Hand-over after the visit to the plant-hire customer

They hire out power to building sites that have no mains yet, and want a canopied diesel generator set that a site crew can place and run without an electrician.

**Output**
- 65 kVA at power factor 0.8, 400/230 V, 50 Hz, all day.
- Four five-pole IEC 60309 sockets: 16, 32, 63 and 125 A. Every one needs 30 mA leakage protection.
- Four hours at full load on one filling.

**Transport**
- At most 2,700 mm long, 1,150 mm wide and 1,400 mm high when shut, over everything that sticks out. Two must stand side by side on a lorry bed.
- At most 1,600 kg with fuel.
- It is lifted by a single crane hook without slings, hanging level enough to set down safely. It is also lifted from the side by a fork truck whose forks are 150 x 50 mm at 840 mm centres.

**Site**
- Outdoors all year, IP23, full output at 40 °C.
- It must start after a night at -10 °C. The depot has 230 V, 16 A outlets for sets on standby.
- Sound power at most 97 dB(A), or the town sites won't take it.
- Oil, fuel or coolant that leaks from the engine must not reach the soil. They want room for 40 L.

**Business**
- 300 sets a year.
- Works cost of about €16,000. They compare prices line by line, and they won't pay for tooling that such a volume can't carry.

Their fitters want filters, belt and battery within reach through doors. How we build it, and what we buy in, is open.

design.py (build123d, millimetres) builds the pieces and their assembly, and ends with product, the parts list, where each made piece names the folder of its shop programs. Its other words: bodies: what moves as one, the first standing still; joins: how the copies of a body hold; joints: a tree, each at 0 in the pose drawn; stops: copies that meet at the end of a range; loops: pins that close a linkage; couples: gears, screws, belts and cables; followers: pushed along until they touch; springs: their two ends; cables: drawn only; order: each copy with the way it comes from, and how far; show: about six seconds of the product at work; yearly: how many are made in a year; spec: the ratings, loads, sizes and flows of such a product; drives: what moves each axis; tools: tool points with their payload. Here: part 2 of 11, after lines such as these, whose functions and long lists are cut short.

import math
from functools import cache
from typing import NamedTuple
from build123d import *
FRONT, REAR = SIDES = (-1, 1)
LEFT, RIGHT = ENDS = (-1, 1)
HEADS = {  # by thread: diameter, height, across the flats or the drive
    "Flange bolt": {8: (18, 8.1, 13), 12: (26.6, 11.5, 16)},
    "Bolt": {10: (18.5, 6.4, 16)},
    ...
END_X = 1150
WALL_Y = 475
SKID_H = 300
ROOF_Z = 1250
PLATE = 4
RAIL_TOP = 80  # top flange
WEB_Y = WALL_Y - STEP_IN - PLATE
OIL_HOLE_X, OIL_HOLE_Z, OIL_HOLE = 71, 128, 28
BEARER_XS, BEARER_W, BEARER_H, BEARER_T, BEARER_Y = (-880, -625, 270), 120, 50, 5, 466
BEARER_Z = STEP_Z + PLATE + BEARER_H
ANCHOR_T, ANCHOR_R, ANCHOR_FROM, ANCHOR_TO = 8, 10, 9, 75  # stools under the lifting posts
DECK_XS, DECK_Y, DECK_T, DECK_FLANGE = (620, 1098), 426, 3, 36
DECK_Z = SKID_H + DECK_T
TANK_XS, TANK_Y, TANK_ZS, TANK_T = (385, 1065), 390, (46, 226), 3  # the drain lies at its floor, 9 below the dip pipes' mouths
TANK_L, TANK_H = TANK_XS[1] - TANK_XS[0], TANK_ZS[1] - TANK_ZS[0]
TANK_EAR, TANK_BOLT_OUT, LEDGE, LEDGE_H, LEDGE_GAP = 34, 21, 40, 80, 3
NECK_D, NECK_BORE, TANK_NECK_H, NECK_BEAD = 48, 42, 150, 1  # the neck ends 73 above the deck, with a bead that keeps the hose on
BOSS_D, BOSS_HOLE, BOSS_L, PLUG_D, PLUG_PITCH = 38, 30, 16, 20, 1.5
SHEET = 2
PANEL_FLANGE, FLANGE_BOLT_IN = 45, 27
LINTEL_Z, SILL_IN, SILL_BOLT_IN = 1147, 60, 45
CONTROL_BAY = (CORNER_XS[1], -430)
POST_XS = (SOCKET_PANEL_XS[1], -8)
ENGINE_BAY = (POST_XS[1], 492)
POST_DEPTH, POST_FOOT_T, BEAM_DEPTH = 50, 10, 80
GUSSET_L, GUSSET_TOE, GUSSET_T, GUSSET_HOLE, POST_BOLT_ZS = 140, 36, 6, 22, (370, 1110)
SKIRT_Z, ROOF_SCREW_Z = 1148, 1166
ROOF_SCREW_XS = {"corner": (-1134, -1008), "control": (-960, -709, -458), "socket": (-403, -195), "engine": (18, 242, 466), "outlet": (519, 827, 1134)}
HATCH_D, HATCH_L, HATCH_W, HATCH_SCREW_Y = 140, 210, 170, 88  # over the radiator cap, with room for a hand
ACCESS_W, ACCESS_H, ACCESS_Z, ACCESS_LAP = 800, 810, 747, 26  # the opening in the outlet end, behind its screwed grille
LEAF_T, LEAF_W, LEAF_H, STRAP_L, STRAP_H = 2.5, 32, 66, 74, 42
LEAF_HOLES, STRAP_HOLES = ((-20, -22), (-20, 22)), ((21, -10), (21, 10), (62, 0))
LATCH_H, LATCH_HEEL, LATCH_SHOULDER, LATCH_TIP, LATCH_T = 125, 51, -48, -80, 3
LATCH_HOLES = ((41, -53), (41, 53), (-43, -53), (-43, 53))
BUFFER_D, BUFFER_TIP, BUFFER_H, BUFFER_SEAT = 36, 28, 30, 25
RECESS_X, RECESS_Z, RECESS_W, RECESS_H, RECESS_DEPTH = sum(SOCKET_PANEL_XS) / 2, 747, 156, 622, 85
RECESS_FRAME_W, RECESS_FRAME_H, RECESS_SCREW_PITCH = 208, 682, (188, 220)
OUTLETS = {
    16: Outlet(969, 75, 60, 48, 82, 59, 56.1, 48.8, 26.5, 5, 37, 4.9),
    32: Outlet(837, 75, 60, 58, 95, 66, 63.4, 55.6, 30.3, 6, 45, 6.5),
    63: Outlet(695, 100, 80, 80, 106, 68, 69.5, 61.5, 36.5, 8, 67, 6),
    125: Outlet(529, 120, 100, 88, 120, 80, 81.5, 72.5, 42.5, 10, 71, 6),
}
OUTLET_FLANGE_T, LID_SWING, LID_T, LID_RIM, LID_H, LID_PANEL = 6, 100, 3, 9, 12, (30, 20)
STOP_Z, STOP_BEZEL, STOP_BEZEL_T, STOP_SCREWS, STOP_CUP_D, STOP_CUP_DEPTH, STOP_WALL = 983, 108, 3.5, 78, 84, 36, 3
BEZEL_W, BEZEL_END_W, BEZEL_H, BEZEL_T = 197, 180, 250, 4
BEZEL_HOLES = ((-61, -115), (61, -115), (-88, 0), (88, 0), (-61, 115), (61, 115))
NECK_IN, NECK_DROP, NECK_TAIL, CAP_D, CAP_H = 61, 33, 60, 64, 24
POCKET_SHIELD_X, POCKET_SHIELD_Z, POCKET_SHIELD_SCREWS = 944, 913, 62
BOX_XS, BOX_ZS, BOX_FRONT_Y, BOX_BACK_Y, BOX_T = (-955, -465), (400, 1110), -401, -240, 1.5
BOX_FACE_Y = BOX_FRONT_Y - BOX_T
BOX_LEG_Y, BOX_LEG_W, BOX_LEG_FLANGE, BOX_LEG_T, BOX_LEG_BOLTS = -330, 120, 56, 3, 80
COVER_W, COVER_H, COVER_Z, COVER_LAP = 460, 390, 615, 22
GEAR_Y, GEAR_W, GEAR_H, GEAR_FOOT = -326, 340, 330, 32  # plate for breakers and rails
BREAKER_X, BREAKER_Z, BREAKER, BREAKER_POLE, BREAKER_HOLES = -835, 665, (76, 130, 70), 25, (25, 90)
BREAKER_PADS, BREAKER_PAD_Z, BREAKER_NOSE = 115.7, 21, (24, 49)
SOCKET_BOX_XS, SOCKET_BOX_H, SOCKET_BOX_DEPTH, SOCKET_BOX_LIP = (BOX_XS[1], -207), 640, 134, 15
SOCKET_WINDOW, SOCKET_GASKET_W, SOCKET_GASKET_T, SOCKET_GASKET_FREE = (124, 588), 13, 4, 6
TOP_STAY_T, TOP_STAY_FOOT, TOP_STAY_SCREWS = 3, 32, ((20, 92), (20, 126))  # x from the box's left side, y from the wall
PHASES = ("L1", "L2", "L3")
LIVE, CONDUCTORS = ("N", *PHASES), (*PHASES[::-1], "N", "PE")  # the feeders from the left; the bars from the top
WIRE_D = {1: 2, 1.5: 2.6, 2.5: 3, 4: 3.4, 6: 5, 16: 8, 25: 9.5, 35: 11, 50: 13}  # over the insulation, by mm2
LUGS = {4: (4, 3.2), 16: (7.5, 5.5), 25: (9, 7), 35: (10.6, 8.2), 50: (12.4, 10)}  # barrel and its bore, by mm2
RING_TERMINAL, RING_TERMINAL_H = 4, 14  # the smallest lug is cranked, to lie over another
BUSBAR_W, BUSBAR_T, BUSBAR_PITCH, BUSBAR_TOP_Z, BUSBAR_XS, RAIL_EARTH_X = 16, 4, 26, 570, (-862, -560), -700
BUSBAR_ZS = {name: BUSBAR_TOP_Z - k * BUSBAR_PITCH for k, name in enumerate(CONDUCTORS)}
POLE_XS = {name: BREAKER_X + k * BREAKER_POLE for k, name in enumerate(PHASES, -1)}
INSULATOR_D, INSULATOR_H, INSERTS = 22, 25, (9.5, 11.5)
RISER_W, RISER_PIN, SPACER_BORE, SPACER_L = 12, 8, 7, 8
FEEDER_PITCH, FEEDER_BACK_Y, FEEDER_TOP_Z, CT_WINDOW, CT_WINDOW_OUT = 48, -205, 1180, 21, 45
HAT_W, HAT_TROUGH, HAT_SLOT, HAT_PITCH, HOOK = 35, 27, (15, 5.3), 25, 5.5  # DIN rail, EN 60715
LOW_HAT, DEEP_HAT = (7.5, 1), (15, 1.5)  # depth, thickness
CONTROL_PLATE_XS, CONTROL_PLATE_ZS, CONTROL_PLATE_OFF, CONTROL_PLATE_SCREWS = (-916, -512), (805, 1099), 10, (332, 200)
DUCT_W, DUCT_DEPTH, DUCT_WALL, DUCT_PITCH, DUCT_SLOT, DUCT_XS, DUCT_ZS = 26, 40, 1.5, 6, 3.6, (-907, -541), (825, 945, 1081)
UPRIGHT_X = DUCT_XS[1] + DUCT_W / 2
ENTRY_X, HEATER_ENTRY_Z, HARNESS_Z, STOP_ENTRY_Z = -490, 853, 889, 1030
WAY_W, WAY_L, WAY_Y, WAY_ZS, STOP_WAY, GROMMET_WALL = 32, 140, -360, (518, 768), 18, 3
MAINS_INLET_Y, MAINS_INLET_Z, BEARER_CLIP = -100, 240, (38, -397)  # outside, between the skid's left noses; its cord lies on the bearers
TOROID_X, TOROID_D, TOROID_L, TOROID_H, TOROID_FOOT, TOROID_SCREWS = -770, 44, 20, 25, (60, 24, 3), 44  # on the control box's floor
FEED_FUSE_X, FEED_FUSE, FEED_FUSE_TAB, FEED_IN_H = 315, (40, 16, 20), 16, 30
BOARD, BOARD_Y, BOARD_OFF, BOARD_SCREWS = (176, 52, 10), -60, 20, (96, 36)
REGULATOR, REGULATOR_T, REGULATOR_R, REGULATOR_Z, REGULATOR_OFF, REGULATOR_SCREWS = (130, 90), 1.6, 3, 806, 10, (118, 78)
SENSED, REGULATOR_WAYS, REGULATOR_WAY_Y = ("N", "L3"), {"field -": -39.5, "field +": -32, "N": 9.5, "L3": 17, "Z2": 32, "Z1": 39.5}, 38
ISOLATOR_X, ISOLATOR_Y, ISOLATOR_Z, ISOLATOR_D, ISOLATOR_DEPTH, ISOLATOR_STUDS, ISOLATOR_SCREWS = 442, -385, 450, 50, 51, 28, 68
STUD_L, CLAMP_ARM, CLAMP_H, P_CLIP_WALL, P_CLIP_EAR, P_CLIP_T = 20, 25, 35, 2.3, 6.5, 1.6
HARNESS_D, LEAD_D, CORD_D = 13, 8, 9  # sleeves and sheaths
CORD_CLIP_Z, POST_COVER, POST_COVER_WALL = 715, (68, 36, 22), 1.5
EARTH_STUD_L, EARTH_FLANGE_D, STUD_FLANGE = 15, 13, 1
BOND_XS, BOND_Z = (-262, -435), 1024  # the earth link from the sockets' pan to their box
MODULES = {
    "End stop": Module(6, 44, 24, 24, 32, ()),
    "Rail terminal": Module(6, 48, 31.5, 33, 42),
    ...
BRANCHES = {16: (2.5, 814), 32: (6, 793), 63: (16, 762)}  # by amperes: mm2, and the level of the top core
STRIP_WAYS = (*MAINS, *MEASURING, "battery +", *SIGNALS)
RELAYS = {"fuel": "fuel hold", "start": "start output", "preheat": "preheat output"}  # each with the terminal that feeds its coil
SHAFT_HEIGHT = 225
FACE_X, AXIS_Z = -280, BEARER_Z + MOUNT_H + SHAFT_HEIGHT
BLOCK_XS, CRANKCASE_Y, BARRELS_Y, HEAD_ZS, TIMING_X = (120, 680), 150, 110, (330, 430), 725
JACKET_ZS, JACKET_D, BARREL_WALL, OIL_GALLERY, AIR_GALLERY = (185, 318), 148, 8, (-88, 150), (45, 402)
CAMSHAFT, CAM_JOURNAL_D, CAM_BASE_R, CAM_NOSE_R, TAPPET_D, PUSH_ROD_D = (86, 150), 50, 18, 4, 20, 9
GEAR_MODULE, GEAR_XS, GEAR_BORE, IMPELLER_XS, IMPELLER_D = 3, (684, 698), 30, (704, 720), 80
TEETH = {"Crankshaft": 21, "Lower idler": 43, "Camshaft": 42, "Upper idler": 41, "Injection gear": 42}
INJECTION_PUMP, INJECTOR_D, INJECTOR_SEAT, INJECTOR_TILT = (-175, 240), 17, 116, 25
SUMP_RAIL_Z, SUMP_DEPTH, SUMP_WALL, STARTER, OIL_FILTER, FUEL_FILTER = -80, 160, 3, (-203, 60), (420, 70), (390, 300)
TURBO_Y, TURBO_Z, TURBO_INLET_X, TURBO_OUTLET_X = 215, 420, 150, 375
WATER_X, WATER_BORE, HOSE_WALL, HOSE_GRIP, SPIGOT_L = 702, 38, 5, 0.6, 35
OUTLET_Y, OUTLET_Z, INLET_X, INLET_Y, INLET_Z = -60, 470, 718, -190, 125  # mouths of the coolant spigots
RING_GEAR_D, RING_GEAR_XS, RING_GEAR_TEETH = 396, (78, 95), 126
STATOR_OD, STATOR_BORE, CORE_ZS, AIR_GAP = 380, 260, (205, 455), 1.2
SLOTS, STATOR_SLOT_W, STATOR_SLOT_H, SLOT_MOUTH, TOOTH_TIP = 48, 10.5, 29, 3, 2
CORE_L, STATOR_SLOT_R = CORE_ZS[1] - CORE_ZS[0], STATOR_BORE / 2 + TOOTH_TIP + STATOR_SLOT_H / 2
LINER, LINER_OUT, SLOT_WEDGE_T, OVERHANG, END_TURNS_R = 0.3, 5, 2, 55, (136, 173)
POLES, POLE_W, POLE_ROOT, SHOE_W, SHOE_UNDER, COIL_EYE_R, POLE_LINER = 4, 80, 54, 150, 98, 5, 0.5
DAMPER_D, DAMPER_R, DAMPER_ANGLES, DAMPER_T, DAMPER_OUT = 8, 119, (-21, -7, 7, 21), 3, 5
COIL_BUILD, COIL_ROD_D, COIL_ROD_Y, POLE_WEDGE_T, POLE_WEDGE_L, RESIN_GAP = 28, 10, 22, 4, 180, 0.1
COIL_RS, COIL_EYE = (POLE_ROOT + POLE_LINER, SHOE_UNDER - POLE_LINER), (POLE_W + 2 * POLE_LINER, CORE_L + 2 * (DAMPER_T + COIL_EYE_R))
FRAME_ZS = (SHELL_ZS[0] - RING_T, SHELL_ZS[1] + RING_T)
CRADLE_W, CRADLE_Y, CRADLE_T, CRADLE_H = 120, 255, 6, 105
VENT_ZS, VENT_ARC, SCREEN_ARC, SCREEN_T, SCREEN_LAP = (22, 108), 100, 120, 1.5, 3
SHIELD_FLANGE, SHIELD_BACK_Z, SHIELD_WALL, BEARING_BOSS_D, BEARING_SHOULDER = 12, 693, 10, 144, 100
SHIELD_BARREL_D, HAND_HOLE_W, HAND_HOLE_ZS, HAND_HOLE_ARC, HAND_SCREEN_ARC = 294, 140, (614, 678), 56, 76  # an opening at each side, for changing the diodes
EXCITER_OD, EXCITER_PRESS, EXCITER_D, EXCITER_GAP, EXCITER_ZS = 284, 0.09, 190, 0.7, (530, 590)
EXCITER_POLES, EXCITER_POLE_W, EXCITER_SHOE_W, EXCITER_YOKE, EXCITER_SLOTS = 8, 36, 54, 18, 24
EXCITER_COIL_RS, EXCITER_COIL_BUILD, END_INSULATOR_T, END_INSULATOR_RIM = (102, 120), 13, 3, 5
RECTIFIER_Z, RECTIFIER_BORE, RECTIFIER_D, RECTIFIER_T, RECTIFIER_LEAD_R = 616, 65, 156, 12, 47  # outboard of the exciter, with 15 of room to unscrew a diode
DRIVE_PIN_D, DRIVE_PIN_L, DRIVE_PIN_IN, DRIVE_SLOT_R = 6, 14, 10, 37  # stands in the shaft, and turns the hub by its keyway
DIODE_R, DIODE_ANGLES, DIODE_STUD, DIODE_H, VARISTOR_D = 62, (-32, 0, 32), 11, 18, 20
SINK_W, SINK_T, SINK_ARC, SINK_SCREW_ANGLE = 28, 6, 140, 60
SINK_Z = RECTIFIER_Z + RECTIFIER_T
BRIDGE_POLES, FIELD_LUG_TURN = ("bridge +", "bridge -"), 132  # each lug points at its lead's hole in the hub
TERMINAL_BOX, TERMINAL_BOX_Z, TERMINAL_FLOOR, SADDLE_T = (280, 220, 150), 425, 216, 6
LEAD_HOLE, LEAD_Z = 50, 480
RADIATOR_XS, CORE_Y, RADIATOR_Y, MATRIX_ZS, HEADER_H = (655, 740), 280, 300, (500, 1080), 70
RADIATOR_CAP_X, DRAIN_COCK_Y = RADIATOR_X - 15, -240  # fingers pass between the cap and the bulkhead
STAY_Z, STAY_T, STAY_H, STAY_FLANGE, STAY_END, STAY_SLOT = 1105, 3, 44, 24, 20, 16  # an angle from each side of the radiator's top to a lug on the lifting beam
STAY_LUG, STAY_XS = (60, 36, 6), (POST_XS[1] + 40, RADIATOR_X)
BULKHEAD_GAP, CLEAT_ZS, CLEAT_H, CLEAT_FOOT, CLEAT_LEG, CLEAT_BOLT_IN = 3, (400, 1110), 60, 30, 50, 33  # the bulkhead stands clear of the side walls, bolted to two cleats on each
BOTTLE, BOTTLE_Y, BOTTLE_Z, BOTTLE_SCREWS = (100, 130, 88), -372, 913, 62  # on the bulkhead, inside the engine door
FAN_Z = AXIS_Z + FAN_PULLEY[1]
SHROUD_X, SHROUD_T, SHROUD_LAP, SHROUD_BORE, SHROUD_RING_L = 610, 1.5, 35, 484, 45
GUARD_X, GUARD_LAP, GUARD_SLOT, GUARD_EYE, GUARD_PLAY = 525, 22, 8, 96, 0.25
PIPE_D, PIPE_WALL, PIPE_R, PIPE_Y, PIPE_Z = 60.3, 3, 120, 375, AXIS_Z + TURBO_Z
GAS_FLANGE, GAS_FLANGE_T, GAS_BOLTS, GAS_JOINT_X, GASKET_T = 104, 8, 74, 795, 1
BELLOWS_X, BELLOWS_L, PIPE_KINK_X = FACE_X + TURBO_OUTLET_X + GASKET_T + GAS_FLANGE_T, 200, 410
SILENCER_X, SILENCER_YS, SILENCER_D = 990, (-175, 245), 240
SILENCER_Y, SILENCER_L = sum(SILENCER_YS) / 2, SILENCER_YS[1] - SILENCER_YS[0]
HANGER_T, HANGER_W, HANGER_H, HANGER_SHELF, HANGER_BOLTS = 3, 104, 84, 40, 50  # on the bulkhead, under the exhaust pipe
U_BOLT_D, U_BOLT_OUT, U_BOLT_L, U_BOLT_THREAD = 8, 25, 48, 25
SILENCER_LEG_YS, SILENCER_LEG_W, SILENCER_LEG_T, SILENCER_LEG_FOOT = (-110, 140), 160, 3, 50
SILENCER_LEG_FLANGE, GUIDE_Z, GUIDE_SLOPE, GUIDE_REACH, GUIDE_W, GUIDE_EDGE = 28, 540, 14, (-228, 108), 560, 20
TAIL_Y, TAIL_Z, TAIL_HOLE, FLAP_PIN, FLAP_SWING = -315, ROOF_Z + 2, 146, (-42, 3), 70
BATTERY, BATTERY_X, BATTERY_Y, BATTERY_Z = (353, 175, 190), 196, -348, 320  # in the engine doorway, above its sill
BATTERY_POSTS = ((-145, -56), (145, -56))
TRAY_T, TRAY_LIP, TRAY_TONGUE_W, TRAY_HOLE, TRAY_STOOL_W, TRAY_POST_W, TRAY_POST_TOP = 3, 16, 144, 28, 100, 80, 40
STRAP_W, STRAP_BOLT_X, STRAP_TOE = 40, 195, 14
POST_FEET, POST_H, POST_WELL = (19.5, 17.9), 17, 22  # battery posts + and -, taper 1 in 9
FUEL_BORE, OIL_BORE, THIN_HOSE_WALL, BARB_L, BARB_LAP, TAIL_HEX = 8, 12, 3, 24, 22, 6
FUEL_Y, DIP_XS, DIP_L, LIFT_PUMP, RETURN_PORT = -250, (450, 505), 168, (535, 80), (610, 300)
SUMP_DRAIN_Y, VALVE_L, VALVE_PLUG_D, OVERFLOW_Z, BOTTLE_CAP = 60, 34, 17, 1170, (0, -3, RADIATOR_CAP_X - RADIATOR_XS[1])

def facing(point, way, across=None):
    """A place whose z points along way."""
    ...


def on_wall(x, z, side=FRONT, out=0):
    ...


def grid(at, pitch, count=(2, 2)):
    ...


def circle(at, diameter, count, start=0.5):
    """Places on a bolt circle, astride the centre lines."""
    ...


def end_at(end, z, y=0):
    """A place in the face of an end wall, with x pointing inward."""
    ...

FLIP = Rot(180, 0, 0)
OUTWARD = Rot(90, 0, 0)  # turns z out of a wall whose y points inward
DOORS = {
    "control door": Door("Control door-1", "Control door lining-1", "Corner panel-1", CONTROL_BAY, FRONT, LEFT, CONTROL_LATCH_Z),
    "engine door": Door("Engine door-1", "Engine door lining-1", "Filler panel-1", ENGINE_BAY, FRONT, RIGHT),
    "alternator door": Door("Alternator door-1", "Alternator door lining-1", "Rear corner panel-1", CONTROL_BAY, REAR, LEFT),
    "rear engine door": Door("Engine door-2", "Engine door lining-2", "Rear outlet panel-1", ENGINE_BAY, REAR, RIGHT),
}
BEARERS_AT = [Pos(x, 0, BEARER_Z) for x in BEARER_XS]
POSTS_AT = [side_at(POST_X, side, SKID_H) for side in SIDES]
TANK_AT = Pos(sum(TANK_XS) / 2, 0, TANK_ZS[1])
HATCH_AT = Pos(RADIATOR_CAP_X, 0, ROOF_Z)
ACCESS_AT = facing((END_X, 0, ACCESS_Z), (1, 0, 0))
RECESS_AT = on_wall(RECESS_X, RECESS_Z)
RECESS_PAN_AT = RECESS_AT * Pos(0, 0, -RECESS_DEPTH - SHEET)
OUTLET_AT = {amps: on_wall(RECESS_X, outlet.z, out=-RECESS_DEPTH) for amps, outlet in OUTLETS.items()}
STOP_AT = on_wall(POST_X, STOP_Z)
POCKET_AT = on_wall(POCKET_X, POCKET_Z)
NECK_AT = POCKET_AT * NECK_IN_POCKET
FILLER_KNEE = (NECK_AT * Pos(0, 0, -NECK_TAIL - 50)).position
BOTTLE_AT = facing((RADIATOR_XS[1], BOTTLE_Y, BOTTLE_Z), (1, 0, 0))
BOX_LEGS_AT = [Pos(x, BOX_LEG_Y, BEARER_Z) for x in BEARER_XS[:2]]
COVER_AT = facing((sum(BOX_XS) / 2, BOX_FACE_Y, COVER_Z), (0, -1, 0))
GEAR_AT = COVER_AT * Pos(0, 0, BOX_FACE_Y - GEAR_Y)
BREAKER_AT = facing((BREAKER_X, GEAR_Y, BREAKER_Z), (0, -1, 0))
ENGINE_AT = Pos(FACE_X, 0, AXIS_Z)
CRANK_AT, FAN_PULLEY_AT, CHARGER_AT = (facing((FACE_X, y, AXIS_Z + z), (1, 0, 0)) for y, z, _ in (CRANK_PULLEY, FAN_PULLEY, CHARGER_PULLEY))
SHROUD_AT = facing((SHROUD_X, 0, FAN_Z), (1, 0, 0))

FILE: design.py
SHROUD_RING_AT = SHROUD_AT * Pos(0, 0, -SHROUD_RING_L) * Rot(0, 0, 90)  # its seam lies between two screws
GUARD_AT = facing((GUARD_X, 0, FAN_Z), (1, 0, 0))
GUARD_HALVES_AT = [GUARD_AT * Rot(0, 0, 90 - 90 * side) for side in SIDES]
BULKHEAD_AT = Pos(RADIATOR_XS[1], 0, ROOF_Z)
CLEATS_AT = [facing((RADIATOR_XS[1], side * (WALL_Y - SHEET), z), (0, 0, side), (-1, 0, 0)) for side in SIDES for z in CLEAT_ZS]  # x toward the engine, y inward
STAYS_AT = [Pos(sum(STAY_XS) / 2, side * RADIATOR_Y, STAY_Z) * Rot(0, 0, 90 - 90 * side) for side in SIDES]
STAY_LUGS_AT = [facing((POST_XS[1] + STAY_LUG[0] / 2, side * RADIATOR_Y, STAY_Z), (0, -side, 0)) for side in SIDES]
TURBINE_AT = facing((FACE_X + TURBO_OUTLET_X + GASKET_T, TURBO_Y, PIPE_Z), (1, 0, 0))
GAS_JOINT_AT = facing((GAS_JOINT_X, PIPE_Y, PIPE_Z), (1, 0, 0))
PIPE_PLATES_AT = [facing((RADIATOR_XS[1] + SHEET, PIPE_Y, PIPE_Z), (1, 0, 0)) * Rot(0, 0, turn) for turn in (0, 180)]
HANGER_AT = Pos(RADIATOR_XS[1], PIPE_Y, PIPE_Z - PIPE_D / 2)
U_BOLT_AT = Pos(RADIATOR_XS[1] - U_BOLT_OUT, PIPE_Y, PIPE_Z)
SILENCER_AT = facing((SILENCER_X, SILENCER_YS[0], PIPE_Z), (0, 1, 0))
SILENCER_LEGS_AT = [Pos(SILENCER_X, y, DECK_Z) for y in SILENCER_LEG_YS]
GUIDE_AT = Pos(SILENCER_X, 0, GUIDE_Z) * Rot(0, -GUIDE_SLOPE, 0)
TAIL_AT = Pos(SILENCER_X, TAIL_Y, TAIL_Z)
BATTERY_AT = Pos(BATTERY_X, BATTERY_Y, BATTERY_Z)
TRAY_STOOL_AT, TRAY_POST_AT = Pos(BEARER_XS[2], BOX_LEG_Y, BEARER_Z), BATTERY_AT * Pos(-STRAP_BOLT_X, 0, -TRAY_T)


def timing_gears():
    """Each gear with the one that drives it, and its place with the teeth in mesh."""
    def idler(name, driver, start, driven, end, side):
        span, (near, far) = Vector(end) - start, (GEAR_MODULE * (TEETH[name] + TEETH[other]) / 2 for other in (driver, driven))
        return start + span.normalized().rotate(Axis.Z, side * math.degrees(math.acos((near ** 2 + span.length ** 2 - far ** 2) / (2 * near * span.length)))) * near

    lower = idler("Lower idler", "Crankshaft", Vector(), "Camshaft", CAMSHAFT, 1)
    upper = idler("Upper idler", "Lower idler", lower, "Injection gear", INJECTION_PUMP, -1)
    train = {"Lower idler": ("Crankshaft", lower), "Camshaft": ("Lower idler", Vector(CAMSHAFT)), "Upper idler": ("Lower idler", upper), "Injection gear": ("Upper idler", Vector(INJECTION_PUMP))}
    wheels = {"Crankshaft": (Vector(), 0)}
    for name, (driver, centre) in train.items():
        other, turn = wheels[driver]
        line = math.degrees(math.atan2(centre.Y - other.Y, centre.X - other.X))
        wheels[name] = centre, line + 180 + ((line - turn) * TEETH[driver] - 180) / TEETH[name]
    return {name: (driver, Pos(centre) * Rot(0, 0, wheels[name][1])) for name, (driver, centre) in train.items()}


TIMING_GEARS = timing_gears()


def along_shaft(z=0):
    """A place on the alternator's axis: z points away from the engine, y upward."""
    return facing((FACE_X - z, 0, AXIS_Z), (-1, 0, 0), (0, -1, 0))


TERMINAL_BOX_AT = along_shaft(TERMINAL_BOX_Z) * Pos(0, TERMINAL_FLOOR) * Rot(-90, 0, 0)
TERMINAL_LID_AT = TERMINAL_BOX_AT * Pos(0, 0, TERMINAL_BOX[2] + 2 * BOX_T) * FLIP
CRADLE_AT = Pos(BEARER_XS[1], 0, AXIS_Z - SHAFT_HEIGHT)
SCREENS_AT = [along_shaft(sum(VENT_ZS) / 2) * Rot(0, 0, turn) for turn in (0, 180)]
INTAKE_SCREEN_AT = along_shaft(FRAME_ZS[1] + SHIELD_WALL)
DIODE_SCREENS_AT = circle(along_shaft(sum(HAND_HOLE_ZS) / 2), 0, 2, 0)
SLOTS_AT = circle(along_shaft(CORE_ZS[0] - LINER_OUT), 2 * STATOR_SLOT_R, SLOTS, 0)
POLES_AT = circle(along_shaft(sum(CORE_ZS) / 2), 0, POLES, 0)
DAMPERS = [at * Rot(0, 0, angle) * Pos(DAMPER_R, 0) for at in circle(Pos(), 0, POLES, 0) for angle in DAMPER_ANGLES]
COIL_RODS = [at * Pos(COIL_RS[1] + COIL_ROD_D / 2, side * COIL_ROD_Y) for at in circle(Pos(), 0, POLES, 0) for side in SIDES]
SINKS_AT = circle(along_shaft(SINK_Z), 0, 2, 0)
DIODES_AT = [[at * Rot(0, 0, angle) * Pos(DIODE_R, 0, SINK_T) for angle in DIODE_ANGLES] for at in SINKS_AT]
VARISTORS_AT = [at * Pos(0, DIODE_R + 2) for at in SINKS_AT]
EXCITER_COILS_AT = circle(along_shaft(sum(EXCITER_ZS) / 2), 2 * EXCITER_COIL_RS[0], EXCITER_POLES, 0)
POLE_LINERS_AT = [at * turn * Pos(POLE_ROOT, POLE_W / 2) for turn in (FLIP, Pos()) for at in POLES_AT]
END_INSULATORS_AT = [along_shaft(z) for z in (EXCITER_ZS[0] - END_INSULATOR_T, EXCITER_ZS[1])]
SINK_SCREWS_AT = {k: [at * Rot(0, 0, k * SINK_SCREW_ANGLE) * Pos(DIODE_R, 0, SINK_T) for at in SINKS_AT] for k in SIDES}
DRIVE_PIN = facing((RECTIFIER_BORE / 2 - DRIVE_PIN_IN, 0, RECTIFIER_Z + RECTIFIER_T / 2), (1, 0, 0))


def to_front(x, y, z):
    """A place that looks toward the front, with x to the right and y upward."""
    return facing((x, y, z), (0, -1, 0))


def on_bars(x, name, out=BUSBAR_T):
    return to_front(x, GEAR_Y - INSULATOR_H - out, BUSBAR_ZS[name])


def point_of(at, *offset):
    return tuple((at * Pos(*offset)).position)


CONTROL_PLATE_Y = BOX_BACK_Y - CONTROL_PLATE_OFF - SHEET
WIRE_Y, FEEDER_Y = (CONTROL_PLATE_Y - LOW_HAT[0] - out for out in (MODULES["Rail terminal"].entry, CT_WINDOW_OUT))
CONTROL_PLATE_AT = to_front(sum(CONTROL_PLATE_XS) / 2, CONTROL_PLATE_Y, sum(CONTROL_PLATE_ZS) / 2)
DUCTS_AT = [to_front(sum(DUCT_XS) / 2, CONTROL_PLATE_Y, z) for z in DUCT_ZS]
UPRIGHT_AT = to_front(UPRIGHT_X, CONTROL_PLATE_Y, (DUCT_ZS[0] + DUCT_ZS[-1]) / 2) * Rot(0, 0, 90)


class Row(NamedTuple):
    """A DIN rail on a plate, from the left side of its first device; each device has a tag and a piece."""
    start: Location
    hat: tuple
    devices: dict

    @property
    def length(self):
        return sum(MODULES[piece].width for piece in self.devices.values())

    @property
    def at(self):
        return self.start * Pos(self.length / 2, 0)

    @property
    def slots(self):
        return grid(Pos(), (HAT_PITCH, 0), (int(self.length + 10) // HAT_PITCH, 1))

    @property
    def screws(self):
        return [self.at * self.slots[k] * Pos(0, 0, self.hat[1]) for k in (1, -2)]


ROWS = {
    "Breaker rail": Row(to_front(-785, GEAR_Y, BREAKER_Z), DEEP_HAT, {
        "first stop": "End stop", **{f"breaker {amps} A": f"Breaker {amps} A" for amps in BRANCHES}, **{f"earth {amps} A": "Earth terminal" for amps in BRANCHES}}),
    "Device rail": Row(to_front(-913, CONTROL_PLATE_Y, 1013), LOW_HAT, {
        "second stop": "End stop", **{f"transformer {name}": "Current transformer" for name in PHASES}, **{f"fuse {name}": "Sensing fuse" for name in PHASES},
        "mains breaker": "Mains breaker", "charger": "Battery charger", "control fuse": "Control fuse", "relay fuse": "Relay fuse", "leakage relay": "Leakage relay", "third stop": "End stop"}),
    "Terminal rail": Row(to_front(-799, CONTROL_PLATE_Y, 885), LOW_HAT, {
        "fourth stop": "End stop", **dict.fromkeys(STRIP_WAYS, "Rail terminal"),
        **{f"{name} relay": "Relay" for name in RELAYS}, "fifth stop": "End stop"}),
}


class Device(NamedTuple):
    piece: str
    copy: str
    at: Location


def railed_devices():
    devices = {}
    for row in ROWS.values():
        x = 0
        for tag, piece in row.devices.items():
            number = 1 + sum(device.piece == piece for device in devices.values())
            devices[tag] = Device(piece, "Terminal strip-1" if tag in STRIP_WAYS else f"{piece}-{number}", row.start * Pos(x + MODULES[piece].width / 2, 0, row.hat[0]))
            x += MODULES[piece].width
    return devices


DEVICES = railed_devices()


def railed(piece):
    return [device.at for device in DEVICES.values() if device.piece == piece]


def plug_at(tags):
    """The middle of the front of a run of terminals."""
    terminal = MODULES["Rail terminal"]
    return DEVICES[tags[0]].at * Pos((len(tags) - 1) * terminal.width / 2, 0, terminal.depth)


BRANCH, COMB_AT = MODULES["Breaker 32 A"], DEVICES["breaker 32 A"].at
MAIN_TOGGLE = (BREAKER_POLE / 2, 12)  # width, radius
TOGGLES_AT = {"main breaker": BREAKER_AT * Pos(0, 0, BREAKER[2] - MAIN_TOGGLE[1] / 2),
              **{tag: at * Pos(0, 0, MODULES[piece].depth - MODULES[piece].toggle / 2) for tag, (piece, _, at) in DEVICES.items() if MODULES[piece].toggle}}
RISER_XS = {name: COMB_AT.position.X + x for name, x in zip(CONDUCTORS, BRANCH.ways)}
RISERS_AT = {name: on_bars(x, name, BUSBAR_T + SPACER_L) for name, x in RISER_XS.items()}
BUSBARS_AT = {name: on_bars(BUSBAR_XS[1], name, 0) for name in CONDUCTORS}
BUSBAR_BOLTS = {name: (RISER_XS.get(name, RAIL_EARTH_X), *BUSBAR_XS[name in PHASES:]) for name in CONDUCTORS}  # each into an insulator
INSULATORS_AT = [on_bars(x, name, -INSULATOR_H) for name, xs in BUSBAR_BOLTS.items() for x in xs]
LINE_PADS, LOAD_PADS = ({name: to_front(x, GEAR_Y - INSULATOR_H, BREAKER_Z + k * BREAKER_PADS / 2) for name, x in POLE_XS.items()} for k in (1, -1))
SOCKET_GASKET_AT = RECESS_PAN_AT * Pos(0, 0, -SOCKET_GASKET_T)

SOCKET_BOX_AT = SOCKET_GASKET_AT * Pos(sum(SOCKET_BOX_XS) / 2 - RECESS_X, 0) * FLIP
SOCKET_BOX_LID_AT = SOCKET_BOX_AT * Pos(0, 0, SOCKET_BOX_DEPTH) * FLIP
SOCKET_STAYS_AT = circle(RECESS_AT, 0, 2, 1)
TOP_STAY_AT = Pos(BOX_XS[0], SHEET - WALL_Y, BOX_ZS[1])
WAYS_AT = [facing((BOX_XS[1] + BOX_T, WAY_Y, z), (1, 0, 0), (0, 0, 1)) for z in WAY_ZS]
STOP_WAY_AT = facing((BOX_XS[1] + BOX_T, WIRE_Y, STOP_ENTRY_Z), (1, 0, 0))
INLET_AT = facing((-END_X, MAINS_INLET_Y, MAINS_INLET_Z), (-1, 0, 0), (0, -1, 0))
MAINS_GLAND_AT = Pos(UPRIGHT_X, WIRE_Y, BOX_ZS[0]) * FLIP
BEARER_CLIPS_AT = [at * Pos(BEARER_CLIP) for at in BEARERS_AT[:2]]
CORD_CLIP_AT = facing((GEAR_AT.position.X + GEAR_W / 2 + SHEET, WIRE_Y, CORD_CLIP_Z), (1, 0, 0), (0, 0, 1))
LEAD_BUSH_AT = Pos(FACE_X - LEAD_Z, 0, AXIS_Z + TERMINAL_FLOOR + BOX_T)
BOARD_AT = LEAD_BUSH_AT * Pos(FEEDER_PITCH, BOARD_Y, BOARD_OFF - BOX_T)
BOARD_STUDS = dict(zip(LIVE, grid(BOARD_AT, (FEEDER_PITCH, 0), (len(LIVE), 1))))
REGULATOR_AT = to_front(FACE_X - TERMINAL_BOX_Z, TERMINAL_BOX[0] / 2 - REGULATOR_OFF, REGULATOR_Z)
ISOLATOR_AT = to_front(ISOLATOR_X, ISOLATOR_Y, ISOLATOR_Z)
CLAMPS_AT = [BATTERY_AT * Pos(x, y, BATTERY[2] - POST_WELL) * Rot(0, 0, turn) for (x, y), turn in zip(BATTERY_POSTS, (180, 0))]
SOLENOID_AT = ENGINE_AT * Pos(BLOCK_XS[0] + 150, STARTER[0], STARTER[1] + 70)
CHARGER_BACK = CHARGER_AT * Pos(0, 0, 590)


def lug_sizes(section, thread):
    """A lug's palm, wide and thick; its barrel's middle above the seat, and its mouth from the stud."""
    barrel, bore = LUGS[section]
    if section == RING_TERMINAL:
        return 2 * thread, barrel - bore, RING_TERMINAL_H, 1.2 * thread + 3 * barrel
    width = max(round(1.5 * barrel), 2 * thread)
    return width, barrel - bore, barrel / 2, width / 2 + 2.2 * barrel


class Terminal(NamedTuple):
    """A bolted terminal: its seat, its thread, and the lugs on it from below as mm2 and degrees from the seat's x."""
    at: Location
    thread: int
    lugs: list

    def seat(self, lugs_below=None):
        return self.at * Pos(0, 0, sum(lug_sizes(section, self.thread)[1] for section, _ in self.lugs[:lugs_below]))

    def lug_at(self, k):
        return self.seat(k) * Rot(0, 0, self.lugs[k][1])

    @property
    def grip(self):
        return (self.seat().position - self.at.position).length


TERMINALS = {
    **{f"winding {name}": Terminal(at * Pos(0, 0, BOARD[2] + HEADS["Flange nut"][8][1]), 8, [(35, -90), (25, 90), *[(4, 0)] * (name in SENSED)]) for name, at in BOARD_STUDS.items()},
    **{f"line {name}": Terminal(at, 6, [(35, 90), (4, 90)]) for name, at in LINE_PADS.items()},
    "line N": Terminal(on_bars(BUSBAR_XS[0], "N"), 6, [(35, 180), (16, 0), (4, 180)]),
    "line PE": Terminal(on_bars(BUSBAR_XS[0], "PE"), 6, [(16, 180)]),
    **{f"bar {name}": Terminal(on_bars(BUSBAR_XS[1], name), 6, [(35, 0)]) for name in CONDUCTORS},
    "rail earth": Terminal(on_bars(RAIL_EARTH_X, "PE"), 6, [(16, 0), (16, 225)]),
    "box earth": Terminal(facing((BOX_XS[1] - BOX_T - STUD_FLANGE, -325, HARNESS_Z), (-1, 0, 0)), 6, [(16, 90), (4, 0), (4, -90)]),
    "fascia earth": Terminal(facing((-590, BOX_FACE_Y + STUD_FLANGE, 875), (0, 1, 0)), 6, [(4, -90)]),
    "pan earth": Terminal(facing((BOND_XS[0], RECESS_PAN_AT.position.Y + STUD_FLANGE, BOND_Z), (0, 1, 0)), 6, [(16, 180)]),
    "socket box earth": Terminal(facing((BOND_XS[1], SOCKET_BOX_AT.position.Y + BOX_T + STUD_FLANGE, BOND_Z), (0, 1, 0)), 6, [(16, 0)]),
    **{name: Terminal(at, 5, [(4, FIELD_LUG_TURN)]) for name, at in zip(BRIDGE_POLES, SINK_SCREWS_AT[1])},
    "skid earth": Terminal(facing((PLATE - END_X, -280, 250), (1, 0, 0)), 10, [(16, 180), (16, 0)]),
    "cradle earth": Terminal(facing((BEARER_XS[1] - CRADLE_W / 2, -200, 345), (-1, 0, 0)), 10, [(16, 180)]),
    "block earth": Terminal(to_front(385, -CRANKCASE_Y, 535), 10, [(50, -90)]),
    "head earth": Terminal(to_front(-100, -BARRELS_Y, 835), 6, [(4, 90)]),
    **{name: Terminal(at, 10, [(50, turn)]) for name, at, turn in zip(("isolator in", "isolator out"), grid(ISOLATOR_AT * Pos(0, 0, -ISOLATOR_DEPTH) * FLIP, (ISOLATOR_STUDS, 0), (2, 1)), (-90, 90))},
    "starter": Terminal(facing(point_of(SOLENOID_AT, 0, -12, 8), (1, 0, 0)), 10, [(50, 180), (16, 90)]),
    "charging": Terminal(facing(point_of(CHARGER_BACK, -20, 20), (-1, 0, 0)), 6, [(16, -90), (4, 180)]),
}
WELD_STUDS = ("box earth", "fascia earth", "pan earth", "socket box earth")
LUG_KINDS = [(f"Lug {section} M{stud}", section, stud) for section, stud in sorted({(section, terminal.thread) for terminal in TERMINALS.values() for section, _ in terminal.lugs})]


def lugs_of(section, thread):
    """The terminals that have such a lug, each with the lug's place in its stack."""
    return [(name, k) for name, terminal in TERMINALS.items() for k, (size, _) in enumerate(terminal.lugs) if (size, terminal.thread) == (section, thread)]


def lugs_at(section, thread):
    return [TERMINALS[name].lug_at(k) for name, k in lugs_of(section, thread)]


def lug_mouth(name, k=0, beyond=0):
    """Where the cable leaves a lug of that terminal, or a point in line beyond it."""
    terminal = TERMINALS[name]
    *_, height, length = lug_sizes(terminal.lugs[k][0], terminal.thread)
    return point_of(terminal.lug_at(k), length + beyond, 0, height)


def clip_screw(at, bore):
    return at * Pos(0, bore / 2 + P_CLIP_EAR + 1, P_CLIP_T)


FEEDER_XS = {name: DEVICES["transformer L1"].at.position.X + k * FEEDER_PITCH for k, name in enumerate(LIVE, -1)}
GLANDS = {  # by the wall that they sit in
    "Terminal box-1": [to_front(x, -TERMINAL_BOX[0] / 2, z) for x, _, z in (lug_mouth(f"winding {name}") for name in LIVE)],
    "Control box-1": [*(Pos(x, FEEDER_Y, BOX_ZS[1]) for x in FEEDER_XS.values()), *(facing((ENTRY_X, BOX_BACK_Y, z), (0, 1, 0)) for z in (HEATER_ENTRY_Z, HARNESS_Z)),
                      Pos(FEEDER_XS["N"], lug_mouth("line PE")[1], BOX_ZS[0]) * FLIP, MAINS_GLAND_AT],
    "Socket box-1": [facing((SOCKET_BOX_XS[1], WIRE_Y, STOP_ENTRY_Z), (1, 0, 0), (0, 0, 1))],
}
GLANDS_AT = [at for places in GLANDS.values() for at in places]
GLAND_GRIPS = {"Gland": WIRE_D[35], "Cord gland": CORD_D, "Harness gland": HARNESS_D, "Lead gland": LEAD_D}  # the cable that each is closed on
GLAND_KINDS = (*["Gland"] * (2 * len(LIVE)), "Cord gland", "Harness gland", "Lead gland", "Cord gland", "Lead gland")
HARNESS_Y, REAR_HARNESS_Z, LEVEL_LEAD_X, LEVEL_LEAD_Y = BARRELS_Y + P_CLIP_WALL + HARNESS_D / 2, 740, 355, -CRANKCASE_Y - P_CLIP_WALL - LEAD_D / 2
P_CLIPS = {
    HARNESS_D: [*(to_front(x, -BARRELS_Y, HARNESS_Z) for x in (-135, 90, 315)), *(facing((x, BARRELS_Y, REAR_HARNESS_Z), (0, 1, 0)) for x in (-100, 220))],
    LEAD_D: [to_front(LEVEL_LEAD_X, -CRANKCASE_Y, 480) * Rot(0, 0, 90)],
}
FEED_FUSE_AT = facing((FEED_FUSE_X, BARRELS_Y, REAR_HARNESS_Z), (0, 1, 0))
CLIP_SCREWS_AT = [*(clip_screw(at, bore) for bore, places in P_CLIPS.items() for at in places), FEED_FUSE_AT * Pos((FEED_FUSE[0] + FEED_FUSE_TAB) / 2, 0, P_CLIP_T)]
TOROID_AT = Pos(TOROID_X, lug_mouth("rail earth", 1)[1], BOX_ZS[0] + BOX_T)
LID_BOSSES_AT = [Pos(x, y, TANK_ZS[1] + TANK_T) for x, y in ((DIP_XS[0], FUEL_Y), (DIP_XS[1], FUEL_Y), (DIP_XS[0], LEVEL_LEAD_Y), (DIP_XS[0], -FUEL_Y))]
*DIP_PIPES_AT, LEVEL_SENDER_AT, TANK_VENT_AT = (at * Pos(0, 0, TANK_T) for at in LID_BOSSES_AT)
OIL_BOSS_AT = to_front(OIL_HOLE_X, TANK_T - WEB_Y, OIL_HOLE_Z)
OIL_TAIL_AT = OIL_BOSS_AT * Pos(0, 0, TANK_T - BOSS_L) * FLIP
BARBS = {  # where each hose barb begins
    **{name: at * Pos(0, 0, TAIL_HEX) for name, at in zip(("tank feed", "tank return", "oil outlet"), (*DIP_PIPES_AT, OIL_TAIL_AT))},
    "lift pump": facing(point_of(ENGINE_AT, LIFT_PUMP[0] + 30, FUEL_Y, LIFT_PUMP[1]), (1, 0, 0)),
    "pump return": facing(point_of(ENGINE_AT, RETURN_PORT[0] + 8, FUEL_Y, RETURN_PORT[1]), (1, 0, 0)),
    "oil valve": Pos(OIL_HOLE_X, SUMP_DRAIN_Y, AXIS_Z + SUMP_RAIL_Z - SUMP_DEPTH - VALVE_L) * FLIP,
    "radiator": to_front(RADIATOR_CAP_X, -22, OVERFLOW_Z),
    "bottle": Pos(point_of(BOTTLE_AT, *BOTTLE_CAP)),
}


class Probe(NamedTuple):
    """What screws into a port of its host: thread and reach below its seat, hexagon and body above."""
    host: str
    at: Location
    thread: int
    pitch: float
    reach: float
    flats: float
    diameter: float
    length: float


PICKUP_BOSS_R, PICKUP_GAP, PROBE_THREAD_L = 230, 1, 14
PROBES = {
    "Speed pickup": Probe("Flywheel housing", ENGINE_AT * Pos(sum(RING_GEAR_XS) / 2, 0, PICKUP_BOSS_R), 16, 1.5, PICKUP_BOSS_R - RING_GEAR_D / 2 - PICKUP_GAP, 24, 16, 42),
    "Oil sender": Probe("Engine block", to_front(30, -BARRELS_Y, 735), 10, 1, 16, 17, 36, 46),
    "Coolant sender": Probe("Cylinder head", to_front(425, OUTLET_Y - 32, 920), 14, 1.5, 16, 19, 15, 30),
    "Block heater": Probe("Engine block", to_front(-80, -BARRELS_Y, 760), 30, 1.5, 42, 41, 44, 55),
    "Intake heater": Probe("Cylinder head", facing(point_of(ENGINE_AT, BLOCK_XS[0], *AIR_GALLERY), (-1, 0, 0)), 22, 1.5, 60, 27, 14, 28),
    "Oil valve": Probe("Sump", BARBS["oil valve"] * Pos(0, 0, -VALVE_L), 14, 1.5, 12, 22, 22, VALVE_L),
    "Level sender": Probe("Tapped boss", LEVEL_SENDER_AT, PLUG_D, PLUG_PITCH, DIP_L, 27, 24, 22),
    "Tank breather": Probe("Tapped boss", TANK_VENT_AT, PLUG_D, PLUG_PITCH, 30, 27, 40, 60),
}
VALVE_STEM_AT = facing(point_of(BARBS["oil valve"], 0, 0, -VALVE_L / 2), (0, 1, 0))


def on_barb(name):
    """Where the end of a hose lies on its barb."""
    return point_of(BARBS[name], 0, 0, BARB_L - BARB_LAP)


# Centre lines of hoses and pipes, from mouth to mouth.
HOSE_LAP = 30
HEADER_ZS = (MATRIX_ZS[0] - HEADER_H / 2, MATRIX_ZS[1] + HEADER_H / 2)
HEADER_HOSE_X = RADIATOR_XS[0] - SPIGOT_L + HOSE_LAP
ROUTES = {
    "Top hose": [(FACE_X + WATER_X, OUTLET_Y, AXIS_Z + OUTLET_Z - HOSE_LAP), (FACE_X + WATER_X, OUTLET_Y, HEADER_ZS[1]), (HEADER_HOSE_X, OUTLET_Y, HEADER_ZS[1])],
    "Bottom hose": [(FACE_X + INLET_X, INLET_Y, AXIS_Z + INLET_Z + HOSE_LAP), (FACE_X + INLET_X, INLET_Y, HEADER_ZS[0]), (HEADER_HOSE_X, INLET_Y, HEADER_ZS[0])],
    "Filler hose": [tuple((NECK_AT * Pos(0, 0, HOSE_LAP - NECK_TAIL)).position), tuple(FILLER_KNEE), (FILLER_KNEE.X, FILLER_KNEE.Y, TANK_ZS[1] + TANK_NECK_H - HOSE_LAP)],
    "Exhaust pipe": [(BELLOWS_X + BELLOWS_L, TURBO_Y, PIPE_Z), (PIPE_KINK_X, TURBO_Y, PIPE_Z), (PIPE_KINK_X + PIPE_Y - TURBO_Y, PIPE_Y, PIPE_Z), (GAS_JOINT_X - GASKET_T - GAS_FLANGE_T, PIPE_Y, PIPE_Z)],
    "Inlet elbow": [(GAS_JOINT_X + GAS_FLANGE_T, PIPE_Y, PIPE_Z), (SILENCER_X, PIPE_Y, PIPE_Z), (SILENCER_X, SILENCER_Y + 50, PIPE_Z)],
    "Tail pipe": [(SILENCER_X, SILENCER_Y - 50, PIPE_Z), (SILENCER_X, TAIL_Y, PIPE_Z), (SILENCER_X, TAIL_Y, TAIL_Z)],
    "Feed hose": [on_barb("tank feed"), (DIP_XS[0], FUEL_Y, AXIS_Z + LIFT_PUMP[1]), on_barb("lift pump")],
    "Return hose": [on_barb("tank return"), (DIP_XS[1], FUEL_Y, AXIS_Z + RETURN_PORT[1]), on_barb("pump return")],
    "Oil hose": [on_barb("oil valve"), (OIL_HOLE_X, SUMP_DRAIN_Y, OIL_HOLE_Z), on_barb("oil outlet")],
    "Overflow hose": [on_barb("radiator"), (RADIATOR_CAP_X, BOTTLE_Y, OVERFLOW_Z), on_barb("bottle")],
}
ROUTES["Pipe lagging"] = [(BELLOWS_X + BELLOWS_L + 10, TURBO_Y, PIPE_Z), *ROUTES["Exhaust pipe"][1:3], (RADIATOR_XS[1] - HANGER_SHELF - 12, PIPE_Y, PIPE_Z)]
ROUTES["Tail lagging"] = [(SILENCER_X, SILENCER_YS[0] - 1, PIPE_Z), ROUTES["Tail pipe"][1], (SILENCER_X, TAIL_Y, TAIL_Z - 45)]
THIN_HOSES = {"Feed hose": (FUEL_BORE, 140), "Return hose": (FUEL_BORE, 140), "Overflow hose": (FUEL_BORE, 85), "Oil hose": (OIL_BORE, 100)}  # bore, bend radius


def clips_on(hose):
    """The clips' places at both ends of a hose."""
    route = [Vector(point) for point in ROUTES[hose]]
    return [Location(Plane(mouth, z_dir=knee - mouth)) * Pos(0, 0, HOSE_LAP / 2) for mouth, knee in (route[:2], route[:-3:-1])]


# ---------------------------------------------------------------- Screwed joints
class Fixing(NamedTuple):
    """Screws at places (z out of the work), their nuts behind a grip, and the copies that carry captive nuts."""
    screw: str
    places: list
    nut: str = ""
    grip: float = 0
    hosts: list = ()

    @property
    def nut_places(self):
        return [place * Pos(0, 0, -self.grip) * FLIP for place in self.places]


def each(names, count):
    return [name for name in names for _ in range(count)]


def on_rails(xs, inward, top):
    """Bolts down through a flange into weld nuts under both rails' top flanges."""
    places = [Pos(x, side * (WALL_Y - inward), SKID_H + top) for side in SIDES for x in xs]
    return Fixing("Flange bolt M8x20", places, "Weld nut M8", top + PLATE, each(("Front rail-1", "Rear rail-1"), len(xs)))


def through_wall(frames, holes, out, host=None):
    """Button screws that hold door hardware, with loose nuts or with clinch nuts in a host."""
    places = [at * Pos(x, -out, z) * OUTWARD * Rot(0, 0, 30) for at in frames for x, z in holes]
    return Fixing("Button screw M5x12", places, "Clinch nut M5" if host else "Nut M5", out + SHEET, [host] * len(places))


def on_terminals(fastener, *names, through=0):
    """Bolts or nuts on top of these terminals' lugs; a bolt that goes through a wall has a nut behind it."""
    seats = [TERMINALS[name].seat() for name in names]
    if "nut" in fastener:
        return Fixing("", [seat * FLIP for seat in seats], fastener)
    return Fixing(fastener, seats, *((f"Flange nut M{TERMINALS[names[0]].thread}", TERMINALS[names[0]].grip + through) if through else ()))


UNDER_SKIRT = {
    "corner": ("Corner panel-1", "Rear corner panel-1"), "control": ("Wide lintel-1", "Wide lintel-2"), "socket": ("Socket panel-1", "Rear middle panel-1"),
    "engine": ("Narrow lintel-1", "Narrow lintel-2"), "outlet": ("Filler panel-1", "Rear outlet panel-1"),
}
END_PANELS = ("Inlet end-1", "Outlet end-1")
CROSS_BOLT_YS, SILL_BOLTS = (-300, 0, 300), 360
CONNECTIONS = {  # a fastener, and the terminals that it tightens
    "winding ends": ("Flange nut M8", *(f"winding {name}" for name in LIVE)),
    "line pads": ("Terminal bolt M6x12", *(f"line {name}" for name in PHASES)),
    "neutral link": ("Terminal bolt M6x20", "line N"),
    "bar ends": ("Terminal bolt M6x16", *(f"bar {name}" for name in CONDUCTORS), "rail earth", "line PE"),
    "isolator studs": ("Flange nut M10", "isolator in", "isolator out"),
    "field lugs": ("Flange nut M5", *BRIDGE_POLES),
    **{name: ("Flange nut M6", name) for name in (*WELD_STUDS, "charging")},
    **{name: (fastener, name) for name, fastener in (("starter", "Flange nut M10"), ("block earth", "Bolt M10x20"), ("head earth", "Terminal bolt M6x12"))},
}
FIXINGS = {
    "panel feet": on_rails((-1100, -1030, -385, -215, 540, 820, 1080), FLANGE_BOLT_IN, SHEET),
    "sills": on_rails([sum(bay) / 2 + k * SILL_BOLTS / 2 for bay in (CONTROL_BAY, ENGINE_BAY) for k in (-1, 1)], SILL_BOLT_IN, SHEET),
    "deck": on_rails((655, 860, 1055), RAIL_TOP - 15, DECK_T),
    "end feet": Fixing("Flange bolt M8x20", [end_at(end, SKID_H + SHEET, y) * Pos(FLANGE_BOLT_IN, 0) for end in ENDS for y in CROSS_BOLT_YS], "Weld nut M8", SHEET + PLATE, each(("Inlet member-1", "End member-1"), 3)),
    "tank": Fixing("Flange bolt M8x20", [TANK_AT * Pos(end * (TANK_L / 2 + TANK_BOLT_OUT), y, TANK_T) for end in ENDS for y in CROSS_BOLT_YS], "Weld nut M8", TANK_T + PLATE, each(("Tank ledge-1", "Tank ledge-2"), 3)),
    "posts": Fixing("Flange bolt M12x40", [at * Pos(x, 42, POST_FOOT_T) for at in POSTS_AT for x in (-30, 30)], "Weld nut M12", POST_FOOT_T + PLATE + ANCHOR_T, each(("Lifting anchor-1", "Lifting anchor-2"), 2)),
    "post sides": Fixing("Flange bolt M8x20", [facing((POST_XS[0] - SHEET, side * (WALL_Y - FLANGE_BOLT_IN), z), (-1, 0, 0)) for side in SIDES for z in POST_BOLT_ZS],
                         "Weld nut M8", SHEET + PLATE, each(("Front post-1", "Rear post-1"), 2)),
    "skirts": Fixing("Pan screw M6x12", [on_wall(x, ROOF_SCREW_Z, side, SHEET) for xs in ROOF_SCREW_XS.values() for side in SIDES for x in xs], "Clinch nut M6", 2 * SHEET,
                     [host for bay, xs in ROOF_SCREW_XS.items() for host in each(UNDER_SKIRT[bay], len(xs))]),
    "roof ends": Fixing("Button screw M6x12", [end_at(end, ROOF_Z, y) * Pos(20, 0) for end in ENDS for y in CROSS_BOLT_YS], "Clinch nut M6", 2 * SHEET, each(END_PANELS, 3)),
    "corners": Fixing("Button screw M6x12", [facing((end * END_X, side * (WALL_Y - FLANGE_BOLT_IN), z), (end, 0, 0)) for end in ENDS for side in SIDES for z in (420, 765, 1110)],
                      "Clinch nut M6", 2 * SHEET, each(UNDER_SKIRT["corner"] + UNDER_SKIRT["outlet"], 3)),
    "hatch": Fixing("Button screw M6x12", [HATCH_AT * Pos(0, side * HATCH_SCREW_Y, SHEET) for side in SIDES], "Clinch nut M6", 2 * SHEET, ["Right roof-1"] * 2),
    "outlet grille": Fixing("Button screw M6x12", [ACCESS_AT * Pos(i * (ACCESS_W + ACCESS_LAP) / 2, k * (ACCESS_H + ACCESS_LAP) / 2, SHEET) for i in (-1, 0, 1) for k in (-1, 0, 1) if i or k],
                            "Clinch nut M6", 2 * SHEET, ["Outlet end-1"] * 8),
    "recess": Fixing("Pan screw M6x12", grid(RECESS_AT * Pos(0, 0, SHEET), RECESS_SCREW_PITCH, (2, 4)), "Clinch nut M6", 3 * SHEET, each(("Socket box stay-1", "Socket box stay-2"), 4)),
    **{f"outlet {amps}": Fixing("Button screw M5x12", grid(OUTLET_AT[amps] * Pos(0, 0, OUTLET_FLANGE_T), (outlet.holes,) * 2), "Clinch nut M5", OUTLET_FLANGE_T + SHEET, ["Recess pan-1"] * 4)
       for amps, outlet in OUTLETS.items()},
    "stop": Fixing("Button screw M4x16", grid(STOP_AT * Pos(0, 0, STOP_BEZEL_T), (STOP_SCREWS,) * 2), "Nut M4", STOP_BEZEL_T + PLATE),
    "pocket": Fixing("Button screw M5x16", [POCKET_AT * Pos(x, y, BEZEL_T) for x, y in BEZEL_HOLES], "Clinch nut M5", BEZEL_T + SHEET, ["Filler panel-1"] * len(BEZEL_HOLES)),
    "pocket shield": Fixing("Button screw M6x16", grid(on_wall(POCKET_SHIELD_X, POCKET_SHIELD_Z), (POCKET_SHIELD_SCREWS, 0), (2, 1)), "Flange nut M6", SHEET + SHROUD_T),
    "bottle": Fixing("Button screw M6x16", grid(BOTTLE_AT * Pos(0, 0, SHEET), (BOTTLE_SCREWS, 0), (2, 1)), "Flange nut M6", SHEET + 4),
    "buffers": Fixing("Button screw M6x35", [door.buffer * Pos(0, 0, BUFFER_SEAT) for door in DOORS.values()], "Flange nut M6", BUFFER_SEAT + SHEET),
    **{f"{name} leaves": through_wall(door.hinges, LEAF_HOLES, LEAF_T, door.panel) for name, door in DOORS.items()},
    **{f"{name} straps": through_wall(door.hinges, STRAP_HOLES, LEAF_T) for name, door in DOORS.items()},
    **{f"{name} latch": through_wall([door.latch], LATCH_HOLES, LATCH_T) for name, door in DOORS.items()},
    "box legs": Fixing("Flange bolt M8x20", [place for at in BOX_LEGS_AT for place in grid(at * Pos(0, 0, BOX_LEG_T), (0, BOX_LEG_BOLTS), (1, 2))], "Weld nut M8", BOX_LEG_T + BEARER_T, each(("Bearer-1", "Bearer-2"), 2)),
    "box": Fixing("Flange bolt M8x20", [place for at in BOX_LEGS_AT for place in grid(at * Pos(0, 0, BOX_ZS[0] + BOX_T - BEARER_Z), (0, BOX_LEG_BOLTS), (1, 2))], "Flange nut M8", BOX_T + BOX_LEG_T),
    "box top": Fixing("Pan screw M6x12", [TOP_STAY_AT * Pos(x, y, TOP_STAY_T) for x, y in TOP_STAY_SCREWS], "Clinch nut M6", TOP_STAY_T + BOX_T, ["Control box-1"] * 2),
    "gear plate": Fixing("Pan screw M6x12", grid(GEAR_AT * Pos(0, 0, GEAR_Y - BOX_BACK_Y + BOX_T + SHEET), (GEAR_W + GEAR_FOOT + 6, GEAR_H - 60)), "Clinch nut M6", BOX_T + SHEET, ["Control box-1"] * 4),

    "cover": Fixing("Pan screw M6x12", grid(COVER_AT * Pos(0, 0, BOX_T), (COVER_W - COVER_LAP, COVER_H - COVER_LAP)), "Clinch nut M6", 2 * BOX_T, ["Box front-1"] * 4),
    "breaker": Fixing("Cap screw M5x80", grid(BREAKER_AT * Pos(0, 0, BREAKER[2]), BREAKER_HOLES), "Clinch nut M5", BREAKER[2] + SHEET, ["Gear plate-1"] * 4),
    "tray stool": Fixing("Flange bolt M8x20", grid(TRAY_STOOL_AT * Pos(0, 0, TRAY_T), (0, BOX_LEG_BOLTS), (1, 2)), "Weld nut M8", TRAY_T + BEARER_T, ["Bearer-3"] * 2),
    "tray post": Fixing("Flange bolt M8x20", [BATTERY_AT * Pos(-STRAP_BOLT_X, 0, SHEET)], "Weld nut M8", SHEET + TRAY_T + PLATE, ["Tray post-1"]),
    "battery": Fixing("Flange bolt M8x20", [BATTERY_AT * Pos(STRAP_BOLT_X, 0, SHEET)], "Weld nut M8", SHEET + TRAY_T, ["Battery tray-1"]),
